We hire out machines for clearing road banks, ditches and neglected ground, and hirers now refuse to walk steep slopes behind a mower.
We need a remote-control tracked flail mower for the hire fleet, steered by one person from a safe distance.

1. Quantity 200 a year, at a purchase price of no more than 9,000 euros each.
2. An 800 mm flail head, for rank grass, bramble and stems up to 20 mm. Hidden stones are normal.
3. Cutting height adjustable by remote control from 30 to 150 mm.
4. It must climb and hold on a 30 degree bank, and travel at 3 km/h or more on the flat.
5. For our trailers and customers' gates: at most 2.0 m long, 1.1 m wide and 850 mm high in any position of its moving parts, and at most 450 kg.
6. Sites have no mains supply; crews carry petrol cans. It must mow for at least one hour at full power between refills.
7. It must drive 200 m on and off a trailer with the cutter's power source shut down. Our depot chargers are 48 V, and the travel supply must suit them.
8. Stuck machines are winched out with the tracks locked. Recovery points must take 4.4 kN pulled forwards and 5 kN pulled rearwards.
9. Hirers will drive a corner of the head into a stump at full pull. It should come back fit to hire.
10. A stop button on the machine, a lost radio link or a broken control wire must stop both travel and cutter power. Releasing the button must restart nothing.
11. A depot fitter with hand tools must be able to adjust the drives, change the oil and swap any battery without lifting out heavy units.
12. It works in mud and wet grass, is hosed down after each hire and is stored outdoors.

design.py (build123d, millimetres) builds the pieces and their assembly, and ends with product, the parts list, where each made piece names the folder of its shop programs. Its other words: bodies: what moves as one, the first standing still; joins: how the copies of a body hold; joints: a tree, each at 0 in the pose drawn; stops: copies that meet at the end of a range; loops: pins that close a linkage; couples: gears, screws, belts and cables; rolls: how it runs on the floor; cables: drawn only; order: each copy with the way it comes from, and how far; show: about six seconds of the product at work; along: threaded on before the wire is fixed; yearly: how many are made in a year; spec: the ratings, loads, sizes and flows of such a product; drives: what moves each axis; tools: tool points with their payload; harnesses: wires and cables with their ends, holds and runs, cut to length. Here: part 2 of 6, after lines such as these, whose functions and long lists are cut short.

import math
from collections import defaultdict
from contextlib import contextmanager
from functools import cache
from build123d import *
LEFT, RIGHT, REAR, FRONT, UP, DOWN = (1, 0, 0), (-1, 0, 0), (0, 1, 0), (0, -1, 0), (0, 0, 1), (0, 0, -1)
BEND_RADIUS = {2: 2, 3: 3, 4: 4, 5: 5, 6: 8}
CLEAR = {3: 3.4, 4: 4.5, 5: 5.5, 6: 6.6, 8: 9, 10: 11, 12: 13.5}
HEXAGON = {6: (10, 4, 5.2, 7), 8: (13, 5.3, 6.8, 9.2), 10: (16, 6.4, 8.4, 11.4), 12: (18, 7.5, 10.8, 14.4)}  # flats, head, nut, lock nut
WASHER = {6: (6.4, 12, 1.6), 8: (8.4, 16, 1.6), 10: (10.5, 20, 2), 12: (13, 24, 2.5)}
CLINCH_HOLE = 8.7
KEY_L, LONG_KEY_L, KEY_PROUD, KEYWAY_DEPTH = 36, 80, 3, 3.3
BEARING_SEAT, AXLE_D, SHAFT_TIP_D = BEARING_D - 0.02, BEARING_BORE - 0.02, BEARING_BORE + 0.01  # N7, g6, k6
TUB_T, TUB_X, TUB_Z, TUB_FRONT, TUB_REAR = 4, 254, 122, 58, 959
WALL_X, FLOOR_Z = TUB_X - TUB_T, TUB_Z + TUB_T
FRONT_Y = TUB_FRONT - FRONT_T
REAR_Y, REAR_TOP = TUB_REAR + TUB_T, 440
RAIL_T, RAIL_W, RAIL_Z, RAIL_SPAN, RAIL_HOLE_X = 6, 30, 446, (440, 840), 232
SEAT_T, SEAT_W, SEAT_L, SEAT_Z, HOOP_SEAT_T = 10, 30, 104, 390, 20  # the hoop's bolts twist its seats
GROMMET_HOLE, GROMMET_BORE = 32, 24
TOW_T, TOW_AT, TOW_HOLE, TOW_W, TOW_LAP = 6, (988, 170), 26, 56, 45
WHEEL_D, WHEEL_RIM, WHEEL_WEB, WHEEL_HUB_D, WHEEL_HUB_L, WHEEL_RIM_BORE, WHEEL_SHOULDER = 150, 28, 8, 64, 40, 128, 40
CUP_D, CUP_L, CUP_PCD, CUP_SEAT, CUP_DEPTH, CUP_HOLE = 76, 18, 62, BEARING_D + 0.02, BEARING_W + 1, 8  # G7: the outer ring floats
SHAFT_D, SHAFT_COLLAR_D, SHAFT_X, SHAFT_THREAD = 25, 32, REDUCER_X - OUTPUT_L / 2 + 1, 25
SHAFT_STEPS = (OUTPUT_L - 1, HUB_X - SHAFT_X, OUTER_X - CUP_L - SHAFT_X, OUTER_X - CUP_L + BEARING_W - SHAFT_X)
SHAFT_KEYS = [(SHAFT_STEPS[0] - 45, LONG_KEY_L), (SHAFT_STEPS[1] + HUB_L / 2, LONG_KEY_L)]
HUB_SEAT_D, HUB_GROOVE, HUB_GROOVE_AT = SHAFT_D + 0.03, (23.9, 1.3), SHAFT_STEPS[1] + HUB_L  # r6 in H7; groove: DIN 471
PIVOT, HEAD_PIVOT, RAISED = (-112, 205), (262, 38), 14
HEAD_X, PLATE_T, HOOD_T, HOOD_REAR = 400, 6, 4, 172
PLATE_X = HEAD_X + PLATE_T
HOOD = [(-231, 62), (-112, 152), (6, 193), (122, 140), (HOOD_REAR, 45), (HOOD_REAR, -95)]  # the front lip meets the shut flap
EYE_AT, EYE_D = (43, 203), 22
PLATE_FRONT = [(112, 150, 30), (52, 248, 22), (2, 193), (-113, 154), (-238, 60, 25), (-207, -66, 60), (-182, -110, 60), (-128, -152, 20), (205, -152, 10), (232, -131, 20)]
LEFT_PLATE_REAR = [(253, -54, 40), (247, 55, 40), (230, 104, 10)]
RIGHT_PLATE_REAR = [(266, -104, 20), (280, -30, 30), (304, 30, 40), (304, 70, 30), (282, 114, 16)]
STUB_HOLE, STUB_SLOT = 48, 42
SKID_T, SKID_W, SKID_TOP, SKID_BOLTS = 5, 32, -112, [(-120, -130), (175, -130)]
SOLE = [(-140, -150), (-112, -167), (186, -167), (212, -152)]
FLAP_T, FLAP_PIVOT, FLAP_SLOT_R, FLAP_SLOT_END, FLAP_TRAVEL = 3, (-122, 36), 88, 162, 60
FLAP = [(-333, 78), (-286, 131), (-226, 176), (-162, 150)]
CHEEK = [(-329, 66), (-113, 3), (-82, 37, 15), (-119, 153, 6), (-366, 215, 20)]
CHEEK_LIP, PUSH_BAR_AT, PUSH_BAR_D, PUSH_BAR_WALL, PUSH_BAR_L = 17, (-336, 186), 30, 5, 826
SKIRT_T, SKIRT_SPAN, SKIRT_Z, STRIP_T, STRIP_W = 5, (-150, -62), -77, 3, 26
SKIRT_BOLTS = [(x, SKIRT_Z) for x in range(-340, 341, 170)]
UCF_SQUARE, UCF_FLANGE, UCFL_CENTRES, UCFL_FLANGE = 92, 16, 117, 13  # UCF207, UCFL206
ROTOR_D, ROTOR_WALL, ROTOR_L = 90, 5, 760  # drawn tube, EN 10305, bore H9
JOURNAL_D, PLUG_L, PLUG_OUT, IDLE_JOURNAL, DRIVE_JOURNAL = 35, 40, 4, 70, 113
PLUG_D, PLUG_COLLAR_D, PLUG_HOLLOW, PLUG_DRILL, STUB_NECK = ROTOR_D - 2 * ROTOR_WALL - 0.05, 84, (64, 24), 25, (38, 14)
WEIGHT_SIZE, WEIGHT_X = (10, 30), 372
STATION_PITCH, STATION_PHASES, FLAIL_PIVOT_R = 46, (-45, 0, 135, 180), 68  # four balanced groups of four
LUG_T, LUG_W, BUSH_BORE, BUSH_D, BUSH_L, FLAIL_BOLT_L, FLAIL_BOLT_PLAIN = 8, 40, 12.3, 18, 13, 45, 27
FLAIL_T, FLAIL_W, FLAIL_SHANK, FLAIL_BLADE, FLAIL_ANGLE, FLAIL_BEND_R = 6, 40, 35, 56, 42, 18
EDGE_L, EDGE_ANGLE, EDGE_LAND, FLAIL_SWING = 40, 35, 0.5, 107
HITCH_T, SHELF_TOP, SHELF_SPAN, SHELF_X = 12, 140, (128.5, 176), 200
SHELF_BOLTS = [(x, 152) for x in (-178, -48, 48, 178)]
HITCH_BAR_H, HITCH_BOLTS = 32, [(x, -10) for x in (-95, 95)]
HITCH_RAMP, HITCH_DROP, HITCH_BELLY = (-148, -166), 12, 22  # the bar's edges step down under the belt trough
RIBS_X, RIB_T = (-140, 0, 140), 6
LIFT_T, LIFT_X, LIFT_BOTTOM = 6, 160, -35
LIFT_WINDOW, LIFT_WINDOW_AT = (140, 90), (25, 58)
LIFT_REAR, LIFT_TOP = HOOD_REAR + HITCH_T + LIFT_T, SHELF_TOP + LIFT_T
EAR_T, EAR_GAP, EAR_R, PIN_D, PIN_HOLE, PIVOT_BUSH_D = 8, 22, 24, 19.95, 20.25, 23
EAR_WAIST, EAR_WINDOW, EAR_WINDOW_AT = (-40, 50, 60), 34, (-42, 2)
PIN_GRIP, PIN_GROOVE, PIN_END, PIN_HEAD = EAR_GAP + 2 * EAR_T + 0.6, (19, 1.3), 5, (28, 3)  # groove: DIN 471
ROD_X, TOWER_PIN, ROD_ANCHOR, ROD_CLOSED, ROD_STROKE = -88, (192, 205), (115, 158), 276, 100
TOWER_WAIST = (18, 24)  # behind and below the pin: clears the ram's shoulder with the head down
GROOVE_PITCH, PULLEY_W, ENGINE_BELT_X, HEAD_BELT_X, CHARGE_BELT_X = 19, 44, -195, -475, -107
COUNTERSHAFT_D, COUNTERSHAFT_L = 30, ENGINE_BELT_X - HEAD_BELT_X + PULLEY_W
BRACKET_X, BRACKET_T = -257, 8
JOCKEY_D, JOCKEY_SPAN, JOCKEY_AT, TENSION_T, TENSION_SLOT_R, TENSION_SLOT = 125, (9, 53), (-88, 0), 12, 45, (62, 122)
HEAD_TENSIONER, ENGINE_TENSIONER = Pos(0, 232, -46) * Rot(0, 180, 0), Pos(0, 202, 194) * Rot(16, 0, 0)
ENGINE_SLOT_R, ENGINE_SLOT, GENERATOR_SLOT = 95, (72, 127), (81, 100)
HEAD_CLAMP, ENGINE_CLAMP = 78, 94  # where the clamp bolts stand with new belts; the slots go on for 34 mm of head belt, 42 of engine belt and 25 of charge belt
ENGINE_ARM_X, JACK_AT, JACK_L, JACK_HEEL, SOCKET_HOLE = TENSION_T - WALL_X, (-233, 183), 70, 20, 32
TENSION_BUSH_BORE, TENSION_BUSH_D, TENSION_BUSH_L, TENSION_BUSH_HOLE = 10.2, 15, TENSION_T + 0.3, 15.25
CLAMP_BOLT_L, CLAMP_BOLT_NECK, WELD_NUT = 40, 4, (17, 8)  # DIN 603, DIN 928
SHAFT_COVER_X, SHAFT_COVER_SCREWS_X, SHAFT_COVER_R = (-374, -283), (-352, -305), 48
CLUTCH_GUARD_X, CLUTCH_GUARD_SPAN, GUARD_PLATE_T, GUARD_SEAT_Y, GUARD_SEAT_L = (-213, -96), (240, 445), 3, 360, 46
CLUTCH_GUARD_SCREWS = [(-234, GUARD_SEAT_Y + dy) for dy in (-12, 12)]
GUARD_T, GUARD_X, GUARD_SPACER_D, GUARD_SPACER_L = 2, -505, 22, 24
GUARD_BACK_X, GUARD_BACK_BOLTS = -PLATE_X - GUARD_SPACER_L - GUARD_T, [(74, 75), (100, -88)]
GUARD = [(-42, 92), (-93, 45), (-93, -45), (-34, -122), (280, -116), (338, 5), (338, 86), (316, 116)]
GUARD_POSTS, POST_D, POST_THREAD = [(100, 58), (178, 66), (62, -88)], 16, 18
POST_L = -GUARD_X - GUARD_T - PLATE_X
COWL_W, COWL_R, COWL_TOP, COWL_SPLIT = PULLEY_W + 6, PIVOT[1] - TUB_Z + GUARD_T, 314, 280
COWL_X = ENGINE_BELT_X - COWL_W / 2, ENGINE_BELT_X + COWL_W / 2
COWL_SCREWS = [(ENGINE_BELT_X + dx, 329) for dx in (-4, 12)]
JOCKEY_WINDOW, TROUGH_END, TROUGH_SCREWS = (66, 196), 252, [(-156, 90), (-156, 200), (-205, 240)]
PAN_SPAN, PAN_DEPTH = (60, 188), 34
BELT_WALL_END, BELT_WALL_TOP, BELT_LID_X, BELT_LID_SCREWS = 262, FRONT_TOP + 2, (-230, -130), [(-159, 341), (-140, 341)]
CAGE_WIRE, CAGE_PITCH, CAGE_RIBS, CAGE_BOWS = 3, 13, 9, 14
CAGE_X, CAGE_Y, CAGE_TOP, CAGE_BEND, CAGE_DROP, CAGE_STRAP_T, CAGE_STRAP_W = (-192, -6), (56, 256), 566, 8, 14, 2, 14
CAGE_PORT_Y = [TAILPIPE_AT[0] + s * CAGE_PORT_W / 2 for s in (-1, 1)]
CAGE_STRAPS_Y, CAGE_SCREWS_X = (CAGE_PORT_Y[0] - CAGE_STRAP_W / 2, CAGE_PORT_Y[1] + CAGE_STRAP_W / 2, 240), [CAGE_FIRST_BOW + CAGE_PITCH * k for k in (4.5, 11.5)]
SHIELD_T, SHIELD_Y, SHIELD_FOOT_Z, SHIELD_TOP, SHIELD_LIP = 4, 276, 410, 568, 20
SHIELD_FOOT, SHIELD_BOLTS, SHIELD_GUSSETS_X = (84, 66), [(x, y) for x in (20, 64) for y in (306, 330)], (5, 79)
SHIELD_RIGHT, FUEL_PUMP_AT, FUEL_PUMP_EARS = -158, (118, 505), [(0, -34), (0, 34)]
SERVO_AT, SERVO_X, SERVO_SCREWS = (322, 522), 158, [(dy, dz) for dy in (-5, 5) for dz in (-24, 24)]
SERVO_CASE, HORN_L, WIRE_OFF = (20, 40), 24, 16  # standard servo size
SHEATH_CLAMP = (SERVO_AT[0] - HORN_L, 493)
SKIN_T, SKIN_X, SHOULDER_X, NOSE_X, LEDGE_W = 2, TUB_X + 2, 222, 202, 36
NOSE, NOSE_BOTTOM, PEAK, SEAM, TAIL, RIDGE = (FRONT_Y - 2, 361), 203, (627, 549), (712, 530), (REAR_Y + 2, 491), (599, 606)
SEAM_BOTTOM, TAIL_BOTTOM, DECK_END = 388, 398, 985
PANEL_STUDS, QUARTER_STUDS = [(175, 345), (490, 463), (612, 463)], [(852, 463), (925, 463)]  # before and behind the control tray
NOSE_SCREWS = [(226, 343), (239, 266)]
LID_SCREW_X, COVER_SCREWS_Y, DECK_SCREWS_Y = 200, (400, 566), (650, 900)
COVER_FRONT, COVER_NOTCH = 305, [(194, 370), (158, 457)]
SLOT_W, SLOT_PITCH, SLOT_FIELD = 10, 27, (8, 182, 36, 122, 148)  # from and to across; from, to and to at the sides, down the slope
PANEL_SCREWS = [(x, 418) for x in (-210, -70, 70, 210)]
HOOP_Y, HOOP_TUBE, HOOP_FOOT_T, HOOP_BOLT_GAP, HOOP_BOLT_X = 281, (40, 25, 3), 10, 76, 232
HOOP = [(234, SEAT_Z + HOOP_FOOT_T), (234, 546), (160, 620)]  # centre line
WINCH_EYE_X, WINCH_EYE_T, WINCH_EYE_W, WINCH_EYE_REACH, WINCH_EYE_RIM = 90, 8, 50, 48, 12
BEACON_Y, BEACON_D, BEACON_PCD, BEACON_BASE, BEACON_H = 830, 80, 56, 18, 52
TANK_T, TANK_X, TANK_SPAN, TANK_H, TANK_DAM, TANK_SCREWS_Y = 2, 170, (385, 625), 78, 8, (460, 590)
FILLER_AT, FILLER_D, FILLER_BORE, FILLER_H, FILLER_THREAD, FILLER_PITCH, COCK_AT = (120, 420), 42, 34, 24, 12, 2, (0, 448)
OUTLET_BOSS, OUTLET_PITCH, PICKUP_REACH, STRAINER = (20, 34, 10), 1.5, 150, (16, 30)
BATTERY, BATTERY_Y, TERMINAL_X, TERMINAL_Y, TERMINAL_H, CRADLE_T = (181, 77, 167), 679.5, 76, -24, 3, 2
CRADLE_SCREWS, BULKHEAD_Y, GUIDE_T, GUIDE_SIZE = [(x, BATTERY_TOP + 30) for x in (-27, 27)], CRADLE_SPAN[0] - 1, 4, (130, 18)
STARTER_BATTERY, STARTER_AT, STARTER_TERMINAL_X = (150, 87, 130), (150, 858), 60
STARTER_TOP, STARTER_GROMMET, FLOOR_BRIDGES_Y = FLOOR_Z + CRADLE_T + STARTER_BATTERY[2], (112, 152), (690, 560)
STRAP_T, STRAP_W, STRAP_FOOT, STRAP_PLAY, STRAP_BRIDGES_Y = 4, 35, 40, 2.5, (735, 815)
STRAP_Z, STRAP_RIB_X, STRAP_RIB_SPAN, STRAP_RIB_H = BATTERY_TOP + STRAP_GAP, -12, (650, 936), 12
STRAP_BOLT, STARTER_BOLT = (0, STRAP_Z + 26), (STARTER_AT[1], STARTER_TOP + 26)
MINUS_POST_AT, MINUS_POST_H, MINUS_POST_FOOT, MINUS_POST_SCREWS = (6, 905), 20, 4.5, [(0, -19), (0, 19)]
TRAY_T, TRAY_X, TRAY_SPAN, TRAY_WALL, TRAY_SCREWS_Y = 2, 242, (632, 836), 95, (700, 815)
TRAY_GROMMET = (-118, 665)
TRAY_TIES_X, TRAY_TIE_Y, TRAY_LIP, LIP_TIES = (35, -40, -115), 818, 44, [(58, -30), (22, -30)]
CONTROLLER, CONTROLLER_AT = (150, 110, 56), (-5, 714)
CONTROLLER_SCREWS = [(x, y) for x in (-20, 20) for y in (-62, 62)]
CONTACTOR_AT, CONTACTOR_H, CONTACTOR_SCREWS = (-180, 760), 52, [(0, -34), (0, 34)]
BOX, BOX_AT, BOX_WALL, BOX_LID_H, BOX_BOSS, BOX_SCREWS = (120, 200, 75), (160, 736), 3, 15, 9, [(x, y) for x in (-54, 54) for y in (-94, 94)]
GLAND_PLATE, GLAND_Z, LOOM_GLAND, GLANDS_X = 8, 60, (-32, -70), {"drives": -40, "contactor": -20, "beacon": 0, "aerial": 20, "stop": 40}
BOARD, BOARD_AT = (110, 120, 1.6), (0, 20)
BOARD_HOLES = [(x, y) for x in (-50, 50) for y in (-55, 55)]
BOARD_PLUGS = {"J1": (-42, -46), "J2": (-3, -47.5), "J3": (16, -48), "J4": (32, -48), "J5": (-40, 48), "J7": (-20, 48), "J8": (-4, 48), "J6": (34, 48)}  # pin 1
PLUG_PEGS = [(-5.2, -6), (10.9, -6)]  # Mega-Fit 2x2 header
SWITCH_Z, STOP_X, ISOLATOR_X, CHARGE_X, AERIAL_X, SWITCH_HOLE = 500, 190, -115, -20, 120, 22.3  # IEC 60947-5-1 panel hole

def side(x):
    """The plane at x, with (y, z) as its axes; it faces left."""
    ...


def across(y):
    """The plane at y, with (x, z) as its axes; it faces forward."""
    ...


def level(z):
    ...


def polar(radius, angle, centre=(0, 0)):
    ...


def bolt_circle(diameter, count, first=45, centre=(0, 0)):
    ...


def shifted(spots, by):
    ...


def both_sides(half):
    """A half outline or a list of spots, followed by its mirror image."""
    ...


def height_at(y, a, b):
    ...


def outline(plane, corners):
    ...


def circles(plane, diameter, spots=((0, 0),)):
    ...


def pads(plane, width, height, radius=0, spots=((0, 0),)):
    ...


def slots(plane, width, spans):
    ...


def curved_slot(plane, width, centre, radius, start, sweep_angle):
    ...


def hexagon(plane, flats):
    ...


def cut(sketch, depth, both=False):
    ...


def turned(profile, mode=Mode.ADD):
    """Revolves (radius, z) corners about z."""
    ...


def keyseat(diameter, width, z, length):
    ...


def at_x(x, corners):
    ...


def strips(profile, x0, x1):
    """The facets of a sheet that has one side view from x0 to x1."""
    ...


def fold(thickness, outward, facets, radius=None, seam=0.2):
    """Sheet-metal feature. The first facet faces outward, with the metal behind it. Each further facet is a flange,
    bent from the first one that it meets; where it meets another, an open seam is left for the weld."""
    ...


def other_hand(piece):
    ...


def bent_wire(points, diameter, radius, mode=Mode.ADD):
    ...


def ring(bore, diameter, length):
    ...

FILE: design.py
def make_sprocket_shaft():
    with BuildPart() as part:
        for diameter, z0, z1 in zip((SHAFT_D, SHAFT_COLLAR_D, HUB_SEAT_D, SHAFT_TIP_D), (0, *SHAFT_STEPS), SHAFT_STEPS):
            extrude(circles(level(z0), diameter), z1 - z0)
        rims = part.edges().filter_by(GeomType.CIRCLE).group_by(Axis.Z)
        chamfer([*rims[0], rims[-2].sort_by(SortBy.RADIUS)[-1], *rims[-1]], 0.8)
        cut(circles(level(0), 10), SHAFT_THREAD)
        with Locations((0, 0, HUB_GROOVE_AT)):
            add(ring(HUB_GROOVE[0], SHAFT_COLLAR_D, HUB_GROOVE[1]), mode=Mode.SUBTRACT)
        for z, length in SHAFT_KEYS:
            keyseat(SHAFT_D, 8, z, length)
    return part.part


def make_bearing_cup():
    seat, shoulder = CUP_SEAT / 2, WHEEL_SHOULDER / 2
    with BuildPart() as part:
        turned([(seat + 1, 0), (CUP_D / 2, 0), (CUP_D / 2, CUP_L), (shoulder, CUP_L), (shoulder, CUP_DEPTH), (seat, CUP_DEPTH), (seat, 1)])
        cut(circles(level(0), 6, bolt_circle(CUP_PCD, 3, 0)), CUP_L)
    return part.part


# Head

UCF_BOLTS = bolt_circle(UCF_SQUARE * math.sqrt(2), 4)
UCFL_BOLTS = bolt_circle(UCFL_CENTRES, 2, 90, HEAD_PIVOT)
FLAP_CLAMP = polar(FLAP_SLOT_R, FLAP_SLOT_END, FLAP_PIVOT)


def on_arm(arm, spots):
    """Where spots of a tensioner arm lie in side view."""
    return [tuple((arm * Pos(0, *spot)).position)[1:] for spot in spots]


def on_hood(z):
    """The point of the hood's rear slope at that height."""
    return height_at(z, HOOD[3][::-1], HOOD[4][::-1]), z


HOOD_SLOPE = Plane((0, *on_hood(105)), LEFT, (0, HOOD[3][1] - HOOD[4][1], HOOD[4][0] - HOOD[3][0]))
SHAFT_COVER_SCREWS = [(x, 0) for x in SHAFT_COVER_SCREWS_X]
HEAD_ARM_BOLTS, ENGINE_ARM_BOLTS = [(0, 0), polar(TENSION_SLOT_R, HEAD_CLAMP)], [(0, 0), polar(ENGINE_SLOT_R, ENGINE_CLAMP)]
ENGINE_ARM_PIVOT, ENGINE_ARM_CLAMP = on_arm(ENGINE_TENSIONER, ENGINE_ARM_BOLTS)
GUARD_SPACERS = GUARD_BACK_BOLTS + on_arm(HEAD_TENSIONER, HEAD_ARM_BOLTS)


def make_hood():
    with BuildPart() as part:
        fold(HOOD_T, UP, strips(HOOD, -HEAD_X, HEAD_X))
        cut(circles(across(HOOD_REAR), CLEAR[6], SKIRT_BOLTS), HOOD_T)
        cut(circles(HOOD_SLOPE, CLINCH_HOLE, SHAFT_COVER_SCREWS), -HOOD_T)
    return part.part


def side_plate_blank(rear):
    extrude(outline(side(0), PLATE_FRONT + rear), PLATE_T)
    cut(circles(side(0), EYE_D, [EYE_AT]), PLATE_T)
    cut(circles(side(0), CLEAR[12], UCF_BOLTS), PLATE_T)
    cut(circles(side(0), CLEAR[10], [*SKID_BOLTS, (-194, -42), (-170, -94)]), PLATE_T)
    cut(circles(side(0), 10.3, [FLAP_PIVOT, FLAP_CLAMP]), PLATE_T)


def make_left_side_plate():
    with BuildPart() as part:
        side_plate_blank(LEFT_PLATE_REAR)
        cut(circles(side(0), STUB_HOLE), PLATE_T)
    return part.part


def make_right_side_plate():
    with BuildPart() as part:
        side_plate_blank(RIGHT_PLATE_REAR)
        cut(slots(side(0), STUB_SLOT, [((0, 0), (0, -200))]), PLATE_T)  # the rotor's long stub swings up through here
        cut(circles(side(0), COUNTERSHAFT_D + 8, [HEAD_PIVOT]), PLATE_T)
        cut(circles(side(0), CLEAR[12], UCFL_BOLTS), PLATE_T)
    return part.part


def make_hitch_shelf():
    with BuildPart() as part:
        extrude(pads(level(0), 2 * SHELF_X, SHELF_SPAN[1] - SHELF_SPAN[0], 4, [(0, sum(SHELF_SPAN) / 2)]), -HITCH_T)
        cut(circles(level(0), 12, SHELF_BOLTS), -HITCH_T)
    return part.part


def make_hitch_rib():
    top = SHELF_TOP - HITCH_T
    with BuildPart() as part:
        extrude(outline(side(0), [on_hood(top - 8), on_hood(58), (SHELF_SPAN[1], 58), (SHELF_SPAN[1], top), (SHELF_SPAN[0] + 8, top)]), RIB_T / 2, both=True)
    return part.part


def make_hitch_bar():  # backs the hood from the bearing bracket to the left side plate
    low, high, end = HITCH_BOLTS[0][1] - HITCH_BAR_H / 2, HITCH_BOLTS[0][1] + HITCH_BAR_H / 2, BRACKET_X + BRACKET_T
    edge = [(end, low - HITCH_DROP), (-LIFT_X, low - HITCH_BELLY, 40), (HITCH_BOLTS[0][0], low, 40), (HEAD_X, low),
            (HEAD_X, high), (HITCH_RAMP[0], high, 10), (HITCH_RAMP[1], high - HITCH_DROP, 20), (end, high - HITCH_DROP)]
    with BuildPart() as part:
        extrude(outline(across(0), edge), -HITCH_T)
        cut(circles(across(0), 12, HITCH_BOLTS), -HITCH_T)
    return part.part


def make_bearing_bracket():
    with BuildPart() as part:
        extrude(outline(side(0), [on_hood(125), HOOD[4], (HOOD_REAR, -48), (284, -42, 20), (310, HEAD_PIVOT[1], 60), (284, 118, 20)]), BRACKET_T)
        cut(circles(side(0), COUNTERSHAFT_D + 8, [HEAD_PIVOT]), BRACKET_T)
        cut(circles(side(0), CLEAR[12], UCFL_BOLTS), BRACKET_T)
    return part.part


def make_guard_post():
    with BuildPart() as part:
        extrude(circles(level(0), POST_D), POST_L)
        chamfer(part.edges().filter_by(GeomType.CIRCLE), 0.5)
        cut(circles(level(POST_L), 8), -POST_THREAD)
    return part.part


def make_guard_spacer():
    return ring(10, GUARD_SPACER_D, GUARD_SPACER_L)


def make_guard_back():  # shuts the belt case on the side of the plate
    plane = side(GUARD_BACK_X)
    with BuildPart() as part:
        extrude(outline(plane, [(*corner, 4) for corner in GUARD]), GUARD_T)
        cut(circles(plane, 94), GUARD_T)
        cut(circles(plane, 25, UCF_BOLTS), GUARD_T)
        cut(circles(plane, COUNTERSHAFT_D + 6, [HEAD_PIVOT]), GUARD_T)
        cut(circles(plane, POST_D + 2, GUARD_POSTS), GUARD_T)
        cut(circles(plane, CLEAR[10], GUARD_SPACERS), GUARD_T)
    return part.part


def make_belt_guard():
    edges = list(zip(GUARD, GUARD[1:] + GUARD[:1]))
    with BuildPart() as part:
        fold(GUARD_T, RIGHT, [at_x(GUARD_X, GUARD), *(strips(edge, GUARD_X, GUARD_BACK_X - 1)[0] for edge in edges)])
        cut(circles(side(GUARD_X), CLEAR[8], GUARD_POSTS), GUARD_T)
    return part.part


def make_skid_plate():
    nose, front, rear, tail = SOLE
    edge = [(nose[0] + 3, nose[1] + SKID_T), (front[0] + 2, front[1] + SKID_T, 6), (rear[0] - 2, rear[1] + SKID_T, 6), (tail[0] - 3, tail[1] + SKID_T),
            (tail[0] - 18, SKID_TOP, 14), (nose[0] + 3, SKID_TOP, 14)]
    with BuildPart() as part:
        extrude(outline(side(0), edge), SKID_T / 2, both=True)
        cut(circles(side(0), CLEAR[10], SKID_BOLTS), SKID_T, both=True)
    return part.part


def make_slot_filler():  # stands on the right skid and shuts the side plate's slot up to the rotor's stub
    with BuildPart() as part:
        extrude(outline(side(0), both_sides([(STUB_SLOT / 2 - 0.5, SOLE[0][1], 3), (STUB_SLOT / 2 - 0.5, -15)])), SKID_T)
        cut(circles(side(0), STUB_SLOT), SKID_T)
    return part.part


def make_skid_sole():
    with BuildPart() as part:
        fold(SKID_T, DOWN, strips(SOLE, -SKID_W / 2, SKID_W / 2))
    return part.part


def make_flap():
    with BuildPart() as part:
        fold(FLAP_T, UP, strips(FLAP, -PLATE_X, PLATE_X))
    return part.part


@cache
def make_left_cheek():
    with BuildPart() as part:
        fold(FLAP_T, RIGHT, [at_x(0, CHEEK), *strips(CHEEK[:2], 0, CHEEK_LIP)])
        cut(circles(side(0), 10.3, [FLAP_PIVOT]), FLAP_T)
        cut(curved_slot(side(0), 10.4, FLAP_PIVOT, FLAP_SLOT_R, FLAP_SLOT_END - FLAP_TRAVEL, FLAP_TRAVEL), FLAP_T)
        cut(circles(side(0), PUSH_BAR_D + 0.4, [PUSH_BAR_AT]), FLAP_T)
    return part.part


def make_right_cheek():
    return other_hand(make_left_cheek())


def make_push_bar():
    return ring(PUSH_BAR_D - 2 * PUSH_BAR_WALL, PUSH_BAR_D, PUSH_BAR_L)


def make_skirt():
    with BuildPart() as part:
        extrude(pads(across(0), 2 * HEAD_X - 16, SKIRT_SPAN[1] - SKIRT_SPAN[0], 4, [(0, sum(SKIRT_SPAN) / 2)]), -SKIRT_T)
        cut(circles(across(0), CLEAR[6], SKIRT_BOLTS), -SKIRT_T)
    return part.part


def make_skirt_strip():
    with BuildPart() as part:
        extrude(pads(across(0), 2 * HEAD_X - 60, STRIP_W, 4, [(0, SKIRT_Z)]), -STRIP_T)
        cut(circles(across(0), CLEAR[6], SKIRT_BOLTS), -STRIP_T)
    return part.part


def make_rotor_tube():
    return ring(ROTOR_D - 2 * ROTOR_WALL, ROTOR_D, ROTOR_L)


def stub_section(journal):
    """The plug centres the stub in the tube's bore, and the collar squares it on the tube's end."""
    plug, collar, neck, shaft, hollow = PLUG_D / 2, PLUG_COLLAR_D / 2, STUB_NECK[0] / 2, JOURNAL_D / 2, PLUG_HOLLOW[0] / 2
    depth, seat, step, end = PLUG_HOLLOW[1], PLUG_L - PLUG_OUT, PLUG_L + STUB_NECK[1], PLUG_L + journal
    return [(0, depth + 0.3 * PLUG_DRILL), (PLUG_DRILL / 2, depth), (hollow, depth), (hollow, 0), (plug - 1, 0), (plug, 1), (plug, seat), (collar, seat),
            (collar, PLUG_L), (neck, PLUG_L, 3), (neck, step - 3), (shaft, step), (shaft, end - 1), (shaft - 1, end), (0, end)]


def make_idle_stub():
    with BuildPart() as part:
        turned(stub_section(IDLE_JOURNAL))
    return part.part


def make_drive_stub():
    with BuildPart() as part:
        turned(stub_section(DRIVE_JOURNAL))
        keyseat(JOURNAL_D, 10, PLUG_L + DRIVE_JOURNAL - PULLEY_W / 2, KEY_L)
    return part.part


def make_rotor_lug():
    with BuildPart() as part:
        extrude(slots(side(0), LUG_W, [((0, 0), (FLAIL_PIVOT_R, 0))]), LUG_T / 2, both=True)
        cut(circles(side(0), ROTOR_D + 0.2), LUG_T, both=True)
        cut(circles(side(0), 12.4, [(FLAIL_PIVOT_R, 0)]), LUG_T, both=True)
    return part.part


def make_balance_weight():
    height, width = WEIGHT_SIZE
    with BuildPart() as part:
        extrude(pads(side(0), 2 * height, width, 3, [(ROTOR_D / 2, 0)]), LUG_T / 2, both=True)
        cut(circles(side(0), ROTOR_D + 0.2), LUG_T, both=True)
    return part.part


def make_flail_bush():
    return ring(BUSH_BORE, BUSH_D, BUSH_L)


def flail_blade_plane():
    """The underside of the splayed blade, with its origin at the knee."""
    run, rise = polar(1, FLAIL_ANGLE)
    return Plane((FLAIL_SHANK, 0, 0), (run, 0, rise), (-rise, 0, run))


def make_flail():
    half, blade = FLAIL_W / 2, flail_blade_plane()
    knee, tip = ([tuple(blade.from_local_coords((u, v, 0))) for v in (-half, half)] for u in (0, FLAIL_BLADE))
    edge_start = Plane(blade.from_local_coords((FLAIL_BLADE - EDGE_L, 0, 0)), REAR, blade.x_dir)
    bevel = FLAIL_T / math.tan(math.radians(EDGE_ANGLE))
    with BuildPart() as part:
        fold(FLAIL_T, DOWN, [[(-half, half, 0, half - 1), (-half, -half, 0, half - 1), *knee], [*knee, *tip[::-1]]], FLAIL_BEND_R)
        cut(circles(level(0), BUSH_D + 0.5), FLAIL_T)
        for s in (1, -1):  # both edges cut, so one blade serves left and right
            cut(outline(edge_start, [(s * half, EDGE_LAND), (s * half, EDGE_LAND + FLAIL_T), (s * (half - bevel), EDGE_LAND + FLAIL_T)]), EDGE_L)
    return part.part


# Lift and belt drive

def make_lift_plate():
    top = both_sides([(SHELF_X, SHELF_SPAN[0], LIFT_TOP, 6), (SHELF_X, LIFT_REAR, LIFT_TOP)])
    back = both_sides([(LIFT_X, LIFT_REAR, LIFT_TOP), (LIFT_X, LIFT_REAR, LIFT_BOTTOM, 8)])
    with BuildPart() as part:
        fold(LIFT_T, REAR, [back, top])
        cut(circles(level(SHELF_TOP), CLEAR[12], SHELF_BOLTS), LIFT_T)
        cut(circles(across(LIFT_REAR), CLEAR[12], HITCH_BOLTS), LIFT_T)
        cut(pads(across(LIFT_REAR), *LIFT_WINDOW, 25, [LIFT_WINDOW_AT]), LIFT_T)
    return part.part


def make_lift_ear():  # its tail ribs the lift plate up to the bend
    back, top = LIFT_REAR - HEAD_PIVOT[0], SHELF_TOP - BEND_RADIUS[LIFT_T] - HEAD_PIVOT[1]
    with BuildPart() as part:
        extrude(outline(side(0), [(back, -55), (EAR_R, -18, 22), (EAR_R, 18, 22), EAR_WAIST, (back + LIFT_T, top), (back, top)]), EAR_T / 2, both=True)
        cut(circles(side(0), PIN_HOLE), EAR_T, both=True)
        cut(circles(side(0), EAR_WINDOW, [EAR_WINDOW_AT]), EAR_T, both=True)
    return part.part


def make_lift_tower():
    y, z = TOWER_PIN
    edge = [(SHELF_SPAN[0] + 4, LIFT_TOP), (LIFT_REAR, LIFT_TOP, 4), (LIFT_REAR, 40), (LIFT_REAR + 10, 40), (y + 24, LIFT_TOP, 30),
            (y + TOWER_WAIST[0], z - TOWER_WAIST[1], 60), (y + 21, z + 21, 20), (y - 12, z + 21, 20), (SHELF_SPAN[0] + 4, LIFT_TOP + 8)]
    with BuildPart() as part:
        extrude(outline(side(0), edge), EAR_T / 2, both=True)
        cut(circles(side(0), PIN_HOLE, [TOWER_PIN]), EAR_T, both=True)
    return part.part


def make_pin():
    with BuildPart() as part:
        extrude(circles(level(0), PIN_HEAD[0]), -PIN_HEAD[1])
        extrude(circles(level(0), PIN_D), PIN_GRIP + PIN_END)
        chamfer(part.edges().sort_by(Axis.Z)[-1], 1)
        turned([(PIN_GROOVE[0] / 2, PIN_GRIP), (PIN_D, PIN_GRIP), (PIN_D, PIN_GRIP + PIN_GROOVE[1]), (PIN_GROOVE[0] / 2, PIN_GRIP + PIN_GROOVE[1])], Mode.SUBTRACT)
    return part.part


def make_countershaft():
    with BuildPart() as part:
        extrude(circles(level(0), COUNTERSHAFT_D), COUNTERSHAFT_L)
        chamfer(part.edges().filter_by(GeomType.CIRCLE), 1)
        for z in (PULLEY_W / 2, COUNTERSHAFT_L - PULLEY_W / 2):
            keyseat(COUNTERSHAFT_D, 8, z, KEY_L)
    return part.part


def make_tensioner_arm():
    tip, (start, end) = JOCKEY_AT[0] - 17, TENSION_SLOT
    with BuildPart() as part:
        extrude(outline(side(0), [(12, -16, 14), (48, 52, 14), (0, 66, 40), (-36, 56, 20), (tip, 10, 15), (tip, -16, 15)]), TENSION_T / 2, both=True)
        cut(circles(side(0), CLEAR[10]), TENSION_T, both=True)
        cut(curved_slot(side(0), CLEAR[10], (0, 0), TENSION_SLOT_R, start, end - start), TENSION_T, both=True)
        cut(circles(side(0), 12, [JOCKEY_AT]), TENSION_T, both=True)
    return part.part


def make_tensioner_quadrant():  # carries the engine belts' jockey; the jack screw bears on its heel
    tip, (start, end), rim = JOCKEY_AT[0] - 13, ENGINE_SLOT, ENGINE_SLOT_R + 17
    edge = [(14, -JACK_HEEL, 18), (14, 6, 10), (*polar(rim + 3, start - 10), 14), *((*polar(rim + 3, start + k * (end - start) / 4), 100) for k in (1, 3)),
            (*polar(rim + 3, end + 10), 14), (tip, 4, 12), (tip, -12, 12), (-48, -JACK_HEEL, 20)]
    with BuildPart() as part:
        extrude(outline(side(0), edge), TENSION_T / 2, both=True)
        cut(outline(side(0), [(-66, 10, 8), (-10, 10, 12), (24, 73, 8), (-16, 78, 40), (-58, 56, 12)]), TENSION_T, both=True)
        cut(curved_slot(side(0), CLEAR[10], (0, 0), ENGINE_SLOT_R, start, end - start), TENSION_T, both=True)
        cut(circles(side(0), TENSION_BUSH_HOLE), TENSION_T, both=True)
        cut(circles(side(0), 12, [JOCKEY_AT]), TENSION_T, both=True)
    return part.part


def make_tensioner_bush():  # longer than the quadrant is thick, so the pivot bolt stays tight
    return ring(TENSION_BUSH_BORE, TENSION_BUSH_D, TENSION_BUSH_L)


def make_shaft_cover():  # over the countershaft's collars and set screws
    (y, z), r = HEAD_PIVOT, SHAFT_COVER_R
    with BuildPart() as part:
        fold(GUARD_T, FRONT, strips([on_hood(118), on_hood(z + r), (y + r / 2, z + r), (y + r, z + r / 2), (y + r, z - r / 2)], *SHAFT_COVER_X))
        cut(circles(HOOD_SLOPE, CLEAR[6], SHAFT_COVER_SCREWS), GUARD_T)
    return part.part


def make_guard_seat():
    with BuildPart() as part:
        extrude(pads(level(0), SEAT_W, GUARD_SEAT_L, spots=[(SEAT_W / 2 - WALL_X, GUARD_SEAT_Y)]), -SEAT_T)
        cut(circles(level(0), 6, CLUTCH_GUARD_SCREWS), -SEAT_T)
    return part.part


def make_clutch_guard():  # keeps a hand in the open engine bay off the clutch and the belts' nips
    (x0, x1), (y0, y1), wall = CLUTCH_GUARD_X, CLUTCH_GUARD_SPAN, 4 - WALL_X
    before, behind = GUARD_SEAT_Y - GUARD_SEAT_L / 2, RAIL_SPAN[0] - 10
    with BuildPart() as part:
        extrude(outline(level(0), [(x0, y0, 8), (x1, y0, 8), (x1, y1, 8), (x0, y1, 8), (wall, behind, 8), (wall, before, 4), (x0, before, 2)]), GUARD_PLATE_T)
        cut(circles(level(0), CLEAR[6], CLUTCH_GUARD_SCREWS), GUARD_PLATE_T)
    return part.part


# Cowl and trough shut the engine belts in between chassis and head; their nose is concentric with the lift's axis
COWL_NOSE = polar(COWL_R * math.cos(math.radians(15)), 165, PIVOT)
COWL = [(FRONT_Y - GUARD_T, COWL_TOP), *(polar(COWL_R, angle, PIVOT) for angle in range(90, 151, 30)), COWL_NOSE]
TROUGH = [*(polar(COWL_R, angle, PIVOT) for angle in range(270, 179, -30)), polar(1, 255, COWL_NOSE)]


def make_belt_cowl():
    (y, z), (x0, x1) = COWL[0], COWL_X
    tab = [(x0 + 13, y, z), (x1 - 4, y, z), (x1 - 4, y, z + 26, 4), (x0 + 13, y, z + 26, 4)]
    with BuildPart() as part:
        fold(GUARD_T, UP, [*strips(COWL, x0, x1), tab])
        cut(circles(across(y), CLEAR[6], COWL_SCREWS), -GUARD_T)
    return part.part


def make_cowl_cheek():
    with BuildPart() as part:
        extrude(outline(side(0), [*COWL, (COWL[0][0], COWL_SPLIT)]), GUARD_T / 2, both=True)
    return part.part


def make_belt_trough():  # its tail covers the window in the tub's floor, and is notched for the jockey's pan
    (x0, x1), (y, z), (front, rear) = COWL_X, TROUGH[0], (PAN_SPAN[0] + 6, PAN_SPAN[1] - 6)
    floor = [(x0, y), (x1, y), (x1, TUB_FRONT - 8), (x1 + 24, TUB_FRONT - 8, 6), (x1 + 24, TROUGH_END, 6), (x0, TROUGH_END, 6), (x0, rear), (x1, rear, 2), (x1, front, 2), (x0, front)]
    with BuildPart() as part:
        fold(GUARD_T, DOWN, [[(*c[:2], z, *c[2:]) for c in floor], *strips(TROUGH, x0, x1)])
        cut(circles(level(z), 8, [(ENGINE_BELT_X, 0)]), GUARD_T)  # drain
        cut(circles(level(z), CLEAR[6], TROUGH_SCREWS), GUARD_T)
    return part.part


def make_jockey_pan():  # with new belts the jockey dips below the tub's floor; both ends are ramps of 45 degrees
    (front, rear), top, (x0, x1) = PAN_SPAN, TROUGH[0][1], (COWL_X[0] - GUARD_T, COWL_X[1] + GUARD_T)
    sole = [(front + PAN_DEPTH, top - PAN_DEPTH), (rear - PAN_DEPTH, top - PAN_DEPTH)]
    flank = [*sole, (rear, top), (front, top)]
    nose, bottom, tail = strips([(front + 1.5, top - 1.5), *sole, (rear - 1.5, top - 1.5)], x0, x1)
    with BuildPart() as part:
        fold(GUARD_T, DOWN, [bottom, nose, tail, at_x(x0, flank), at_x(x1, flank)])
        cut(circles(level(top - PAN_DEPTH), 8, [(ENGINE_BELT_X, (front + rear) / 2)]), GUARD_T)  # drain
    return part.part


def make_trough_cheek():
    rear = COWL[0][0]
    with BuildPart() as part:
        extrude(outline(side(0), [*TROUGH[::-1], (rear, TROUGH[0][1]), (rear, COWL_SPLIT - 1)]), GUARD_T / 2, both=True)
        cut(slots(side(0), COUNTERSHAFT_D + 6, [(PIVOT, (PIVOT[0], COWL_TOP))]), GUARD_T, both=True)
    return part.part


def make_belt_lid():  # over the belts from the front wall to the clutch guard
    (x0, x1), top, front, rear = BELT_LID_X, BELT_WALL_TOP + GUARD_T, FRONT_Y - GUARD_T, CLUTCH_GUARD_SPAN[0] - 4
    tab_x = BELT_LID_SCREWS[0][0] - 10
    lid = [(tab_x, front), (x1, front), (x1, rear), (x0, rear), (x0, TUB_FRONT), (tab_x, TUB_FRONT)]
    tab = [(tab_x, front, top), (x1, front, top), (x1, front, top - 25, 4), (tab_x, front, top - 25, 4)]
    with BuildPart() as part:
        fold(GUARD_T, UP, [[(*c, top) for c in lid], tab, *strips([(rear, top), (rear, SEAT_Z + GUARD_PLATE_T)], CLUTCH_GUARD_X[0], x1)])
        cut(circles(across(front), CLEAR[6], BELT_LID_SCREWS), -GUARD_T)
    return part.part


# Engine fittings and tank

CAGE_RIB = [(CAGE_X[1], CAGE_Y[0], 0), (CAGE_X[0], CAGE_Y[0], 0), (CAGE_X[0], CAGE_Y[1], 0)]
CAGE_FRONT_RIB, CAGE_SIDE_RIB_L = [*CAGE_RIB[:2], (CAGE_X[0], CAGE_PORT_Y[0], 0)], CAGE_Y[1] - CAGE_PORT_Y[1]
CAGE_BOW = [(0, CAGE_Y[0] - CAGE_WIRE, -CAGE_DROP - 5), (0, CAGE_Y[0] - CAGE_WIRE, 0), (0, CAGE_Y[1], 0)]

CAGE_POST_L = (CAGE_RIBS - 1) * CAGE_PITCH + 8


def make_cage_rib():
    with BuildPart() as part:
        bent_wire(CAGE_RIB, CAGE_WIRE, CAGE_BEND)
    return part.part


def make_cage_front_rib():
    with BuildPart() as part:
        bent_wire(CAGE_FRONT_RIB, CAGE_WIRE, CAGE_BEND)
    return part.part


def make_cage_side_rib():
    with BuildPart() as part:
        extrude(circles(level(0), CAGE_WIRE), CAGE_SIDE_RIB_L)
    return part.part


def make_cage_bow():
    with BuildPart() as part:
        bent_wire(CAGE_BOW, CAGE_WIRE, CAGE_BEND)
    return part.part


def make_cage_post():
    with BuildPart() as part:
        extrude(pads(across(0), 10, CAGE_POST_L, 2, [(0, -CAGE_POST_L / 2)]), -CAGE_STRAP_T)
    return part.part


def make_cage_strap():
    x = CAGE_X[0] + CAGE_WIRE / 2
    path = [(CAGE_X[1], 0), (x, 0), (x, 6 - CAGE_DROP - CAGE_POST_L)]
    with BuildPart() as part:
        fold(CAGE_STRAP_T, UP, [[(x, y, z) for y, x, z in facet] for facet in strips(path, -CAGE_STRAP_W / 2, CAGE_STRAP_W / 2)])
        cut(circles(level(0), CLEAR[5], [(x, 0) for x in CAGE_SCREWS_X]), -CAGE_STRAP_T)
    return part.part


def make_servo_bracket():
    """Stands behind the air cleaner, shields the tank from the whole silencer and carries the throttle servo and the fuel pump.
    Its lip and two gussets put its first mode above twice the engine's 60 Hz."""
    y, z, top, wing, (wide, deep) = SHIELD_Y, SHIELD_FOOT_Z, SHIELD_TOP, 484, SHIELD_FOOT
    wall = [(0, y, z), (wide, y, z), (wide, y, z + 30, 10), (SERVO_X, y, wing - 14), (SERVO_X, y, top), (SHIELD_RIGHT, y, top), (SHIELD_RIGHT, y, z + 30, 8), (0, y, z + 30, 10)]
    foot = [(0, y, z), (wide, y, z), (wide, y + deep, z, 6), (0, y + deep, z, 6)]
    lip = [(SHIELD_RIGHT, y, top), (SERVO_X, y, top), (SERVO_X, y + SHIELD_LIP, top), (SHIELD_RIGHT, y + SHIELD_LIP, top, 6)]
    with BuildPart() as part:
        fold(SHIELD_T, FRONT, [wall, foot, at_x(SERVO_X, [(y, wing), (y, top), (y + 70, top, 8), (y + 70, wing, 8)]), lip])
        cut(circles(level(z), CLEAR[8], SHIELD_BOLTS), SHIELD_T)
        cut(circles(across(y), CLEAR[6], shifted(FUEL_PUMP_EARS, FUEL_PUMP_AT)), -SHIELD_T)
        cut(pads(side(SERVO_X), SERVO_CASE[0] + 1, SERVO_CASE[1] + 1, 1, [SERVO_AT]), -SHIELD_T)
        cut(circles(side(SERVO_X), 4, [*shifted(SERVO_SCREWS, SERVO_AT), SHEATH_CLAMP]), -SHIELD_T)
    return part.part


def make_shield_gusset():
    y, z, top, toe, nib = SHIELD_Y + SHIELD_T, SHIELD_FOOT_Z + SHIELD_T, SHIELD_TOP - SHIELD_T, SHIELD_Y + SHIELD_FOOT[1] - 6, SHIELD_Y + SHIELD_LIP
    with BuildPart() as part:
        extrude(outline(side(0), [(y + 5, z), (toe, z), (toe, z + 25, 10), (nib, top), (y + 5, top), (y, top - 5), (y, z + 5)]), SHIELD_T / 2, both=True)
    return part.part


def make_tank_base():  # the end walls stand above the top, and lead spilt petrol off to the side
    y0, y1 = TANK_SPAN
    x = TANK_X + 4
    floor = both_sides([(x, y0, 0), (x, y0 + 20, 0), (TRAY_X, RAIL_SPAN[0], 0, 8), (TRAY_X, y1 - 16, 0, 8), (x, y1 - 16, 0), (x, y1, 0)])
    with BuildPart() as part:
        fold(TANK_T, DOWN, [floor, *(both_sides([(x, y, 0), (x, y, TANK_H + TANK_DAM, 5)]) for y in TANK_SPAN)])
        cut(circles(level(0), CLEAR[6], both_sides([(RAIL_HOLE_X, y) for y in TANK_SCREWS_Y])), TANK_T)
    return part.part


def make_tank_top():
    y0, y1, ease = TANK_SPAN[0] + TANK_T, TANK_SPAN[1] - TANK_T, BEND_RADIUS[TANK_T]
    wall = [(y0, TANK_H), (y1, TANK_H), (y1, TANK_T, ease), (y0, TANK_T, ease)]
    with BuildPart() as part:
        fold(TANK_T, UP, [*strips(wall[:2], -TANK_X, TANK_X), at_x(TANK_X, wall), at_x(-TANK_X, wall)])
        cut(circles(level(TANK_H), FILLER_BORE, [FILLER_AT]), -TANK_T)
        cut(circles(level(TANK_H), OUTLET_BOSS[0] + 1, [COCK_AT]), -TANK_T)
    return part.part


def make_filler_neck():
    r, bore, relief = FILLER_D / 2, FILLER_BORE / 2, FILLER_H - FILLER_THREAD
    with BuildPart() as part:
        turned([(bore, 0), (r, 0), (r, relief - 4), (r - 1.5, relief - 4), (r - 1.5, relief), (r, relief), (r, FILLER_H - 1.5), (r - 1.5, FILLER_H), (bore, FILLER_H)])
    return part.part


def make_outlet_boss():
    return ring(*OUTLET_BOSS)


# Body

def front_shoulder(x, y):
    """The point of the side panel's sloping shoulder above (x, y)."""
    rise = RIDGE[1] - height_at(RIDGE[0], NOSE, PEAK)
    return x, y, height_at(y, NOSE, PEAK) + rise * (SKIN_X - x) / (SKIN_X - SHOULDER_X)


def rear_shoulder(x, y):
    rise = RIDGE[1] - height_at(RIDGE[0], SEAM, TAIL)
    return x, y, height_at(y, SEAM, TAIL) + rise * (SKIN_X - x) / (SKIN_X - SHOULDER_X)


DECK_CORNER = rear_shoulder(SHOULDER_X - 12, DECK_END)
COVER_PLANE = Plane((0, *RIDGE), LEFT, (0, NOSE[1] - PEAK[1], PEAK[0] - NOSE[0]))
DECK_PLANE = Plane((0, *RIDGE), LEFT, (0, RIDGE[1] - DECK_CORNER[2], DECK_END - RIDGE[0]))


def on_lid(plane, x, y):
    """Where (x, y) lies in a sloping lid's own plane."""
    return x, (y - RIDGE[0]) / plane.y_dir.Y


def lid_point(plane, x, y, *radius):
    return (*plane.from_local_coords(on_lid(plane, x, y)), *radius)


def deck_x(y):
    return height_at(y, (RIDGE[0], SHOULDER_X), (DECK_END, DECK_CORNER[0]))


COVER_SCREWS = [on_lid(COVER_PLANE, LID_SCREW_X, y) for y in COVER_SCREWS_Y]
DECK_SCREWS = [on_lid(DECK_PLANE, deck_x(y) - SHOULDER_X + LID_SCREW_X, y) for y in DECK_SCREWS_Y]


@cache
def make_left_side_panel():
    nose, peak, seam, ridge = (SKIN_X, *NOSE), (SKIN_X, *PEAK), (SKIN_X, SEAM[0] - 2, SEAM[1]), front_shoulder(SHOULDER_X, RIDGE[0] - 2)
    before, behind, notch = HOOP_Y - HOOP_TUBE[0] / 2 - 2, HOOP_Y + HOOP_TUBE[0] / 2 + 2, HOOP[0][0] + HOOP_TUBE[1] / 2 + 3
    flank = [(SKIN_X, NOSE[0], NOSE_BOTTOM), (SKIN_X, seam[1], SEAM_BOTTOM), seam, peak, nose]
    shoulder = [nose, peak, ridge, *(front_shoulder(*p) for p in ((SHOULDER_X, behind), (notch, behind), (notch, before), (SHOULDER_X, before)))]
    top = [nose, front_shoulder(SHOULDER_X, before), front_shoulder(SHOULDER_X, before), (NOSE_X, *NOSE)]
    top[2] = (NOSE_X, *top[2][1:])
    face = [(SKIN_X, NOSE[0], NOSE_BOTTOM), nose, (NOSE_X, *NOSE), (SKIN_X - 33, NOSE[0], 305), (SKIN_X - 16, NOSE[0], NOSE_BOTTOM)]
    ledge = [lid_point(COVER_PLANE, *p) for p in ((SHOULDER_X, behind), (SHOULDER_X, RIDGE[0] - 8), (SHOULDER_X - LEDGE_W, RIDGE[0] - 8, 4),
                                                  (SHOULDER_X - LEDGE_W, COVER_SCREWS_Y[0] - 12, 4), (NOSE_X, behind, 4))]
    with BuildPart() as part:
        fold(SKIN_T, LEFT, [flank, shoulder, [peak, seam, ridge], face, top, ledge])
        cut(circles(side(TUB_X), 6, PANEL_STUDS), SKIN_T)
        cut(circles(across(FRONT_Y), CLEAR[6], NOSE_SCREWS), SKIN_T)
        cut(circles(COVER_PLANE, CLINCH_HOLE, COVER_SCREWS), -SKIN_T)
    return part.part


def make_right_side_panel():
    with BuildPart() as part:
        add(other_hand(make_left_side_panel()))
        cut(circles(side(-SKIN_X), SOCKET_HOLE, [ENGINE_ARM_CLAMP]), SKIN_T)  # for a socket on the engine tensioner's clamp nut
    return part.part


@cache
def make_left_quarter_panel():
    flank = at_x(SKIN_X, [(SEAM[0], SEAM_BOTTOM), (TAIL[0] - 50, TAIL_BOTTOM + 8, 30), (TAIL[0], TAIL_BOTTOM, 3), TAIL, SEAM])
    shoulder = [(SKIN_X, *SEAM), (SKIN_X, *TAIL), DECK_CORNER, (SHOULDER_X, *RIDGE)]
    y0, y1 = RIDGE[0] + 12, REAR_Y - 4
    ledge = [lid_point(DECK_PLANE, *p) for p in ((deck_x(y0), y0), (deck_x(y1), y1), (deck_x(y1) - LEDGE_W, y1, 4), (deck_x(y0) - LEDGE_W, y0, 4))]
    with BuildPart() as part:
        fold(SKIN_T, LEFT, [flank, shoulder, ledge])
        cut(circles(side(TUB_X), 6, QUARTER_STUDS), SKIN_T)
        cut(circles(DECK_PLANE, CLINCH_HOLE, DECK_SCREWS), -SKIN_T)
    return part.part


def make_right_quarter_panel():
    return other_hand(make_left_quarter_panel())


def make_vent_cover():
    half = [(SHOULDER_X, RIDGE[0] - 1, 3), (SHOULDER_X, COVER_FRONT, 3), (NOSE_X, COVER_FRONT, 3), *((*p, 6) for p in COVER_NOTCH)]
    inner, outer, top, short, long = SLOT_FIELD
    chevrons = []
    for k in range(-2, 6):  # each slot runs outward and down the slope at 45 degrees
        x = inner + k * SLOT_PITCH
        start, end = max(inner - x, 0), min(outer - x, (long if k > 1 else short) - top)
        chevrons += [((s * (x + start), -top - start), (s * (x + end), -top - end)) for s in (1, -1)]
    with BuildPart() as part:
        extrude(outline(level(0), both_sides([(*on_lid(COVER_PLANE, x, y), r) for x, y, r in half])), SKIN_T)
        cut(slots(level(0), SLOT_W, chevrons), SKIN_T)
        cut(circles(level(0), CLEAR[6], both_sides(COVER_SCREWS)), SKIN_T)
    return part.part


def make_deck():
    x, end = on_lid(DECK_PLANE, DECK_CORNER[0], DECK_END + 4)
    beacon = on_lid(DECK_PLANE, 0, BEACON_Y)
    with BuildPart() as part:
        fold(SKIN_T, UP, [both_sides([(SHOULDER_X + 2, 1, SKIN_T, 3), (x + 4, end, SKIN_T)]), both_sides([(x + 4, end, SKIN_T), (x + 4, end, -14, 4)])])
        cut(circles(level(0), CLEAR[6], both_sides(DECK_SCREWS)), SKIN_T)
        cut(circles(level(0), 16, [beacon]), SKIN_T)
        cut(circles(level(0), CLEAR[4], bolt_circle(BEACON_PCD, 3, 90, beacon)), SKIN_T)
    return part.part


def make_rear_panel():
    top = lid_point(DECK_PLANE, deck_x(REAR_Y) - 3, REAR_Y)
    plane = across(REAR_Y)
    with BuildPart() as part:
        extrude(outline(plane, both_sides([(TUB_X - 0.5, TAIL_BOTTOM, 3), (TUB_X - 0.5, TAIL[1] - 1, 3), (top[0], top[2] - 1, 3)])), -SKIN_T)
        cut(circles(plane, CLEAR[6], PANEL_SCREWS), -SKIN_T)
        cut(circles(plane, SWITCH_HOLE, [(x, SWITCH_Z) for x in (STOP_X, ISOLATOR_X, CHARGE_X, AERIAL_X)]), -SKIN_T)
    return part.part


HOOP_MITRE = math.degrees(math.atan2(HOOP[1][0] - HOOP[2][0], HOOP[2][1] - HOOP[1][1])) / 2
HOOP_LENGTHS = math.dist(*HOOP[:2]), math.dist(*HOOP[1:]), 2 * HOOP[2][0]


def hoop_tube(length, first_mitre):
    """Rectangular tube along z; the mitres leave its +x wall the longer."""
    deep, wide, wall = HOOP_TUBE
    low, high = (wide * math.tan(math.radians(m)) for m in (first_mitre, HOOP_MITRE))
    with BuildPart() as part:
        extrude(pads(level(-wide), wide, deep, 2 * wall), length + 2 * wide)
        cut(pads(level(-wide), wide - 2 * wall, deep - 2 * wall, wall), length + 2 * wide)
        extrude(outline(across(0), [(-wide, low), (wide, -low), (wide, length + high), (-wide, length - high)]), deep, both=True, mode=Mode.INTERSECT)
    return part.part


def make_hoop_post():
    return hoop_tube(HOOP_LENGTHS[0], 0)


def make_hoop_rafter():
    return hoop_tube(HOOP_LENGTHS[1], HOOP_MITRE)


def make_hoop_beam():
    return hoop_tube(HOOP_LENGTHS[2], HOOP_MITRE)


def make_hoop_foot():
    with BuildPart() as part:
        extrude(pads(level(0), SEAT_W + 4, SEAT_L, 5), HOOP_FOOT_T)
        cut(circles(level(0), CLEAR[8], [(0, -HOOP_BOLT_GAP / 2), (HOOP[0][0] - HOOP_BOLT_X, 0), (0, HOOP_BOLT_GAP / 2)]), HOOP_FOOT_T)  # the middle one vents the tube
    return part.part


def make_winch_eye():  # slides over the hoop's beam and is welded round it
    deep, wide, wall = HOOP_TUBE
    half, front, rear = WINCH_EYE_W / 2, -WINCH_EYE_REACH - WINCH_EYE_W / 2, deep / 2 + WINCH_EYE_RIM
    with BuildPart() as part:
        extrude(outline(side(0), [(front, -half, half - 2), (rear, -half, 5), (rear, half, 5), (front, half, half - 2)]), WINCH_EYE_T / 2, both=True)
        cut(pads(side(0), deep + 0.4, wide + 0.4, 2 * wall), WINCH_EYE_T, both=True)
        cut(circles(side(0), TOW_HOLE, [(-WINCH_EYE_REACH, 0)]), WINCH_EYE_T, both=True)
    return part.part


# Battery clamps and control tray

def strap_slot(plane, bolt):
    """The strap is pressed down on the battery before its bolt is tightened."""
    return slots(plane, CLEAR[8], [shifted([(0, -STRAP_PLAY), (0, STRAP_PLAY)], bolt)])


def make_battery_strap():  # its tip hooks through the cradle's front end and goes on into the bulkhead; it is pressed down on its pad until the bolt goes in
    rear = REAR_Y - CRADLE_T
    bar = both_sides([(STRAP_W / 2 - 4, BULKHEAD_Y - 12, STRAP_Z), (STRAP_W / 2, BULKHEAD_Y - 4, STRAP_Z), (STRAP_W / 2, rear, STRAP_Z)])
    with BuildPart() as part:
        fold(STRAP_T, DOWN, [bar, *strips([(rear, STRAP_Z), (rear, STRAP_Z + STRAP_FOOT)], -STRAP_W / 2, STRAP_W / 2)])
        cut(circles(across(rear), CLEAR[8], [STRAP_BOLT]), STRAP_T)
        cut(circles(level(STRAP_Z), 4, shifted(MINUS_POST_SCREWS, MINUS_POST_AT)), STRAP_T)
    return part.part


def make_strap_rib():
    front, rear = STRAP_RIB_SPAN
    with BuildPart() as part:
        extrude(outline(side(0), [(front, 0), (rear, 0), (rear, STRAP_RIB_H, 8), (front, STRAP_RIB_H, 8)]), STRAP_T / 2, both=True)
    return part.part


def make_starter_strap():
    path = [(WALL_X, STARTER_TOP + STRAP_FOOT), (WALL_X, STARTER_TOP), (STARTER_AT[0] - 5, STARTER_TOP)]
    with BuildPart() as part:
        fold(STRAP_T, LEFT, [[(x, STARTER_AT[1] + y, z) for y, x, z in facet] for facet in strips(path, -STRAP_W / 2, STRAP_W / 2)])
        cut(strap_slot(side(WALL_X), STARTER_BOLT), -STRAP_T)
    return part.part


TRAY_NUTS = shifted(CONTROLLER_SCREWS, CONTROLLER_AT) + shifted(CONTACTOR_SCREWS, CONTACTOR_AT)
BOX_FEET = [(x, y) for x in (-48, 48) for y in (-46, 64)]


def make_control_tray():
    y0, y1 = TRAY_SPAN
    wall = both_sides([(TRAY_X, y0, 0), (TRAY_X, y0, TRAY_WALL, 10)])
    lip = both_sides([(125, y1, 0), (125, y1, -TRAY_LIP, 8)])
    with BuildPart() as part:
        fold(TRAY_T, DOWN, [*strips([(y0, 0), (y1, 0)], -TRAY_X, TRAY_X), wall, lip])
        cut(circles(level(0), CLEAR[6], both_sides([(RAIL_HOLE_X, y) for y in TRAY_SCREWS_Y])), TRAY_T)
        cut(circles(level(0), GROMMET_HOLE, [TRAY_GROMMET, *shifted([LOOM_GLAND], BOX_AT)]), TRAY_T)
        cut(circles(level(0), 5.4, TRAY_NUTS), TRAY_T)
        cut(pads(level(0), 8, 4, 1, [(x, TRAY_TIE_Y + dy) for x in TRAY_TIES_X for dy in (-5, 5)]), TRAY_T)
        cut(pads(across(y1), 4, 8, 1, [(x + dx, z) for x, z in both_sides(LIP_TIES) for dx in (-7, 7)]), -TRAY_T)
        cut(circles(level(0), CLEAR[4], shifted(BOX_FEET, BOX_AT)), TRAY_T)
    return part.part


def make_control_board():
    with BuildPart() as part:
        extrude(pads(level(0), *BOARD[:2]), BOARD[2])
        cut(circles(level(0), 3.2, BOARD_HOLES), BOARD[2])
        cut(circles(level(0), 3, shifted(PLUG_PEGS, BOARD_PLUGS["J2"])), BOARD[2])
    return part.part


# Standard parts

def shank(d, length):
    turned([(0, 0), (d / 2, 0), (d / 2, 0.5 - length), (d / 2 - 0.5, -length), (0, -length)])


def chamfered_hexagon(flats, height):
    extrude(hexagon(level(0), flats), height)
    r, c = flats / 2, 0.08 * flats
    turned([(0, 0), (0.95 * r, 0), (1.2 * r, c), (1.2 * r, height - c), (0.95 * r, height), (0, height)], Mode.INTERSECT)


def make_bolt(d, length):
    with BuildPart() as part:
        chamfered_hexagon(*HEXAGON[d][:2])
        shank(d, length)
    return part.part


def make_clamp_bolt():
    with BuildPart() as part:
        turned([(0, 0), (12, 0), (12, 1), (8, 3.6), (3, 4.8), (0, 4.8)])
        extrude(pads(level(0), 10, 10, 1), -CLAMP_BOLT_NECK)
        shank(10, CLAMP_BOLT_L)
    return part.part


def make_weld_nut():
    flats, height = WELD_NUT
    with BuildPart() as part:
        extrude(pads(level(0), flats, flats, 1.5), height)
        cut(circles(level(0), 10), height)
    return part.part


def make_nut(d):
    with BuildPart() as part:
        chamfered_hexagon(HEXAGON[d][0], HEXAGON[d][2])
        cut(circles(level(0), d), d)
    return part.part


def make_lock_nut(d):
    flats, _, height, over_all = HEXAGON[d]
    with BuildPart() as part:
        chamfered_hexagon(flats, height)
        turned([(0, height), (0.47 * flats, height), (0.4 * flats, over_all), (0, over_all)])
        cut(circles(level(0), d), over_all)
    return part.part


def make_cap_screw(d, length):
    head, key = {3: (5.5, 2.5), 4: (7, 3), 5: (8.5, 4), 6: (10, 5), 8: (13, 6)}[d]
    with BuildPart() as part:
        extrude(circles(level(0), head), d)
        shank(d, length)
        cut(hexagon(level(d), key), -0.55 * d)
    return part.part


def make_button_screw(d, length):
    r, h = 0.875 * d, 0.55 * d
    with BuildPart() as part:
        turned([(0, 0), (r, 0), (r, 0.15 * h), (0.9 * r, 0.4 * h), (0.42 * r, h), (0, h)])
        shank(d, length)
        cut(hexagon(level(h), round(0.62 * d)), -0.6 * h)
    return part.part


def make_set_screw(d, length):
    with BuildPart() as part:
        shank(d, length)
        cut(hexagon(level(0), d / 2), -3)
    return part.part


def make_washer(d):
    return ring(*WASHER[d])


def make_clinch_nut(d):
    body, height, collar = {4: (7.9, 2, 5.4), 6: (11, 4, CLINCH_HOLE)}[d]
    with BuildPart() as part:
        turned([(d / 2, -0.9), (collar / 2, -0.9), (collar / 2, 0), (body / 2, 0), (body / 2, height), (d / 2, height)])
    return part.part


def make_stud(d, length):
    with BuildPart() as part:
        extrude(circles(level(0), d), length)
        chamfer(part.edges().sort_by(Axis.Z)[-1], 0.6)
    return part.part


def gland(d, flats, height, bore):
    """A cable gland with its seal tightened to that bore."""
    with BuildPart() as part:
        extrude(hexagon(level(0), flats), 3.5)
        turned([(0, -GLAND_PLATE), (d / 2, -GLAND_PLATE), (d / 2, 5.5), (0.555 * flats, 5.5), (0.555 * flats, height - 6), (d / 2, height), (0, height)])
        cut(circles(level(0), bore), height, both=True)
    return part.part


def make_cable_gland():
    return gland(12, 15, 22, 5)


def make_loom_gland():
    return gland(20, 24, 26, 11)
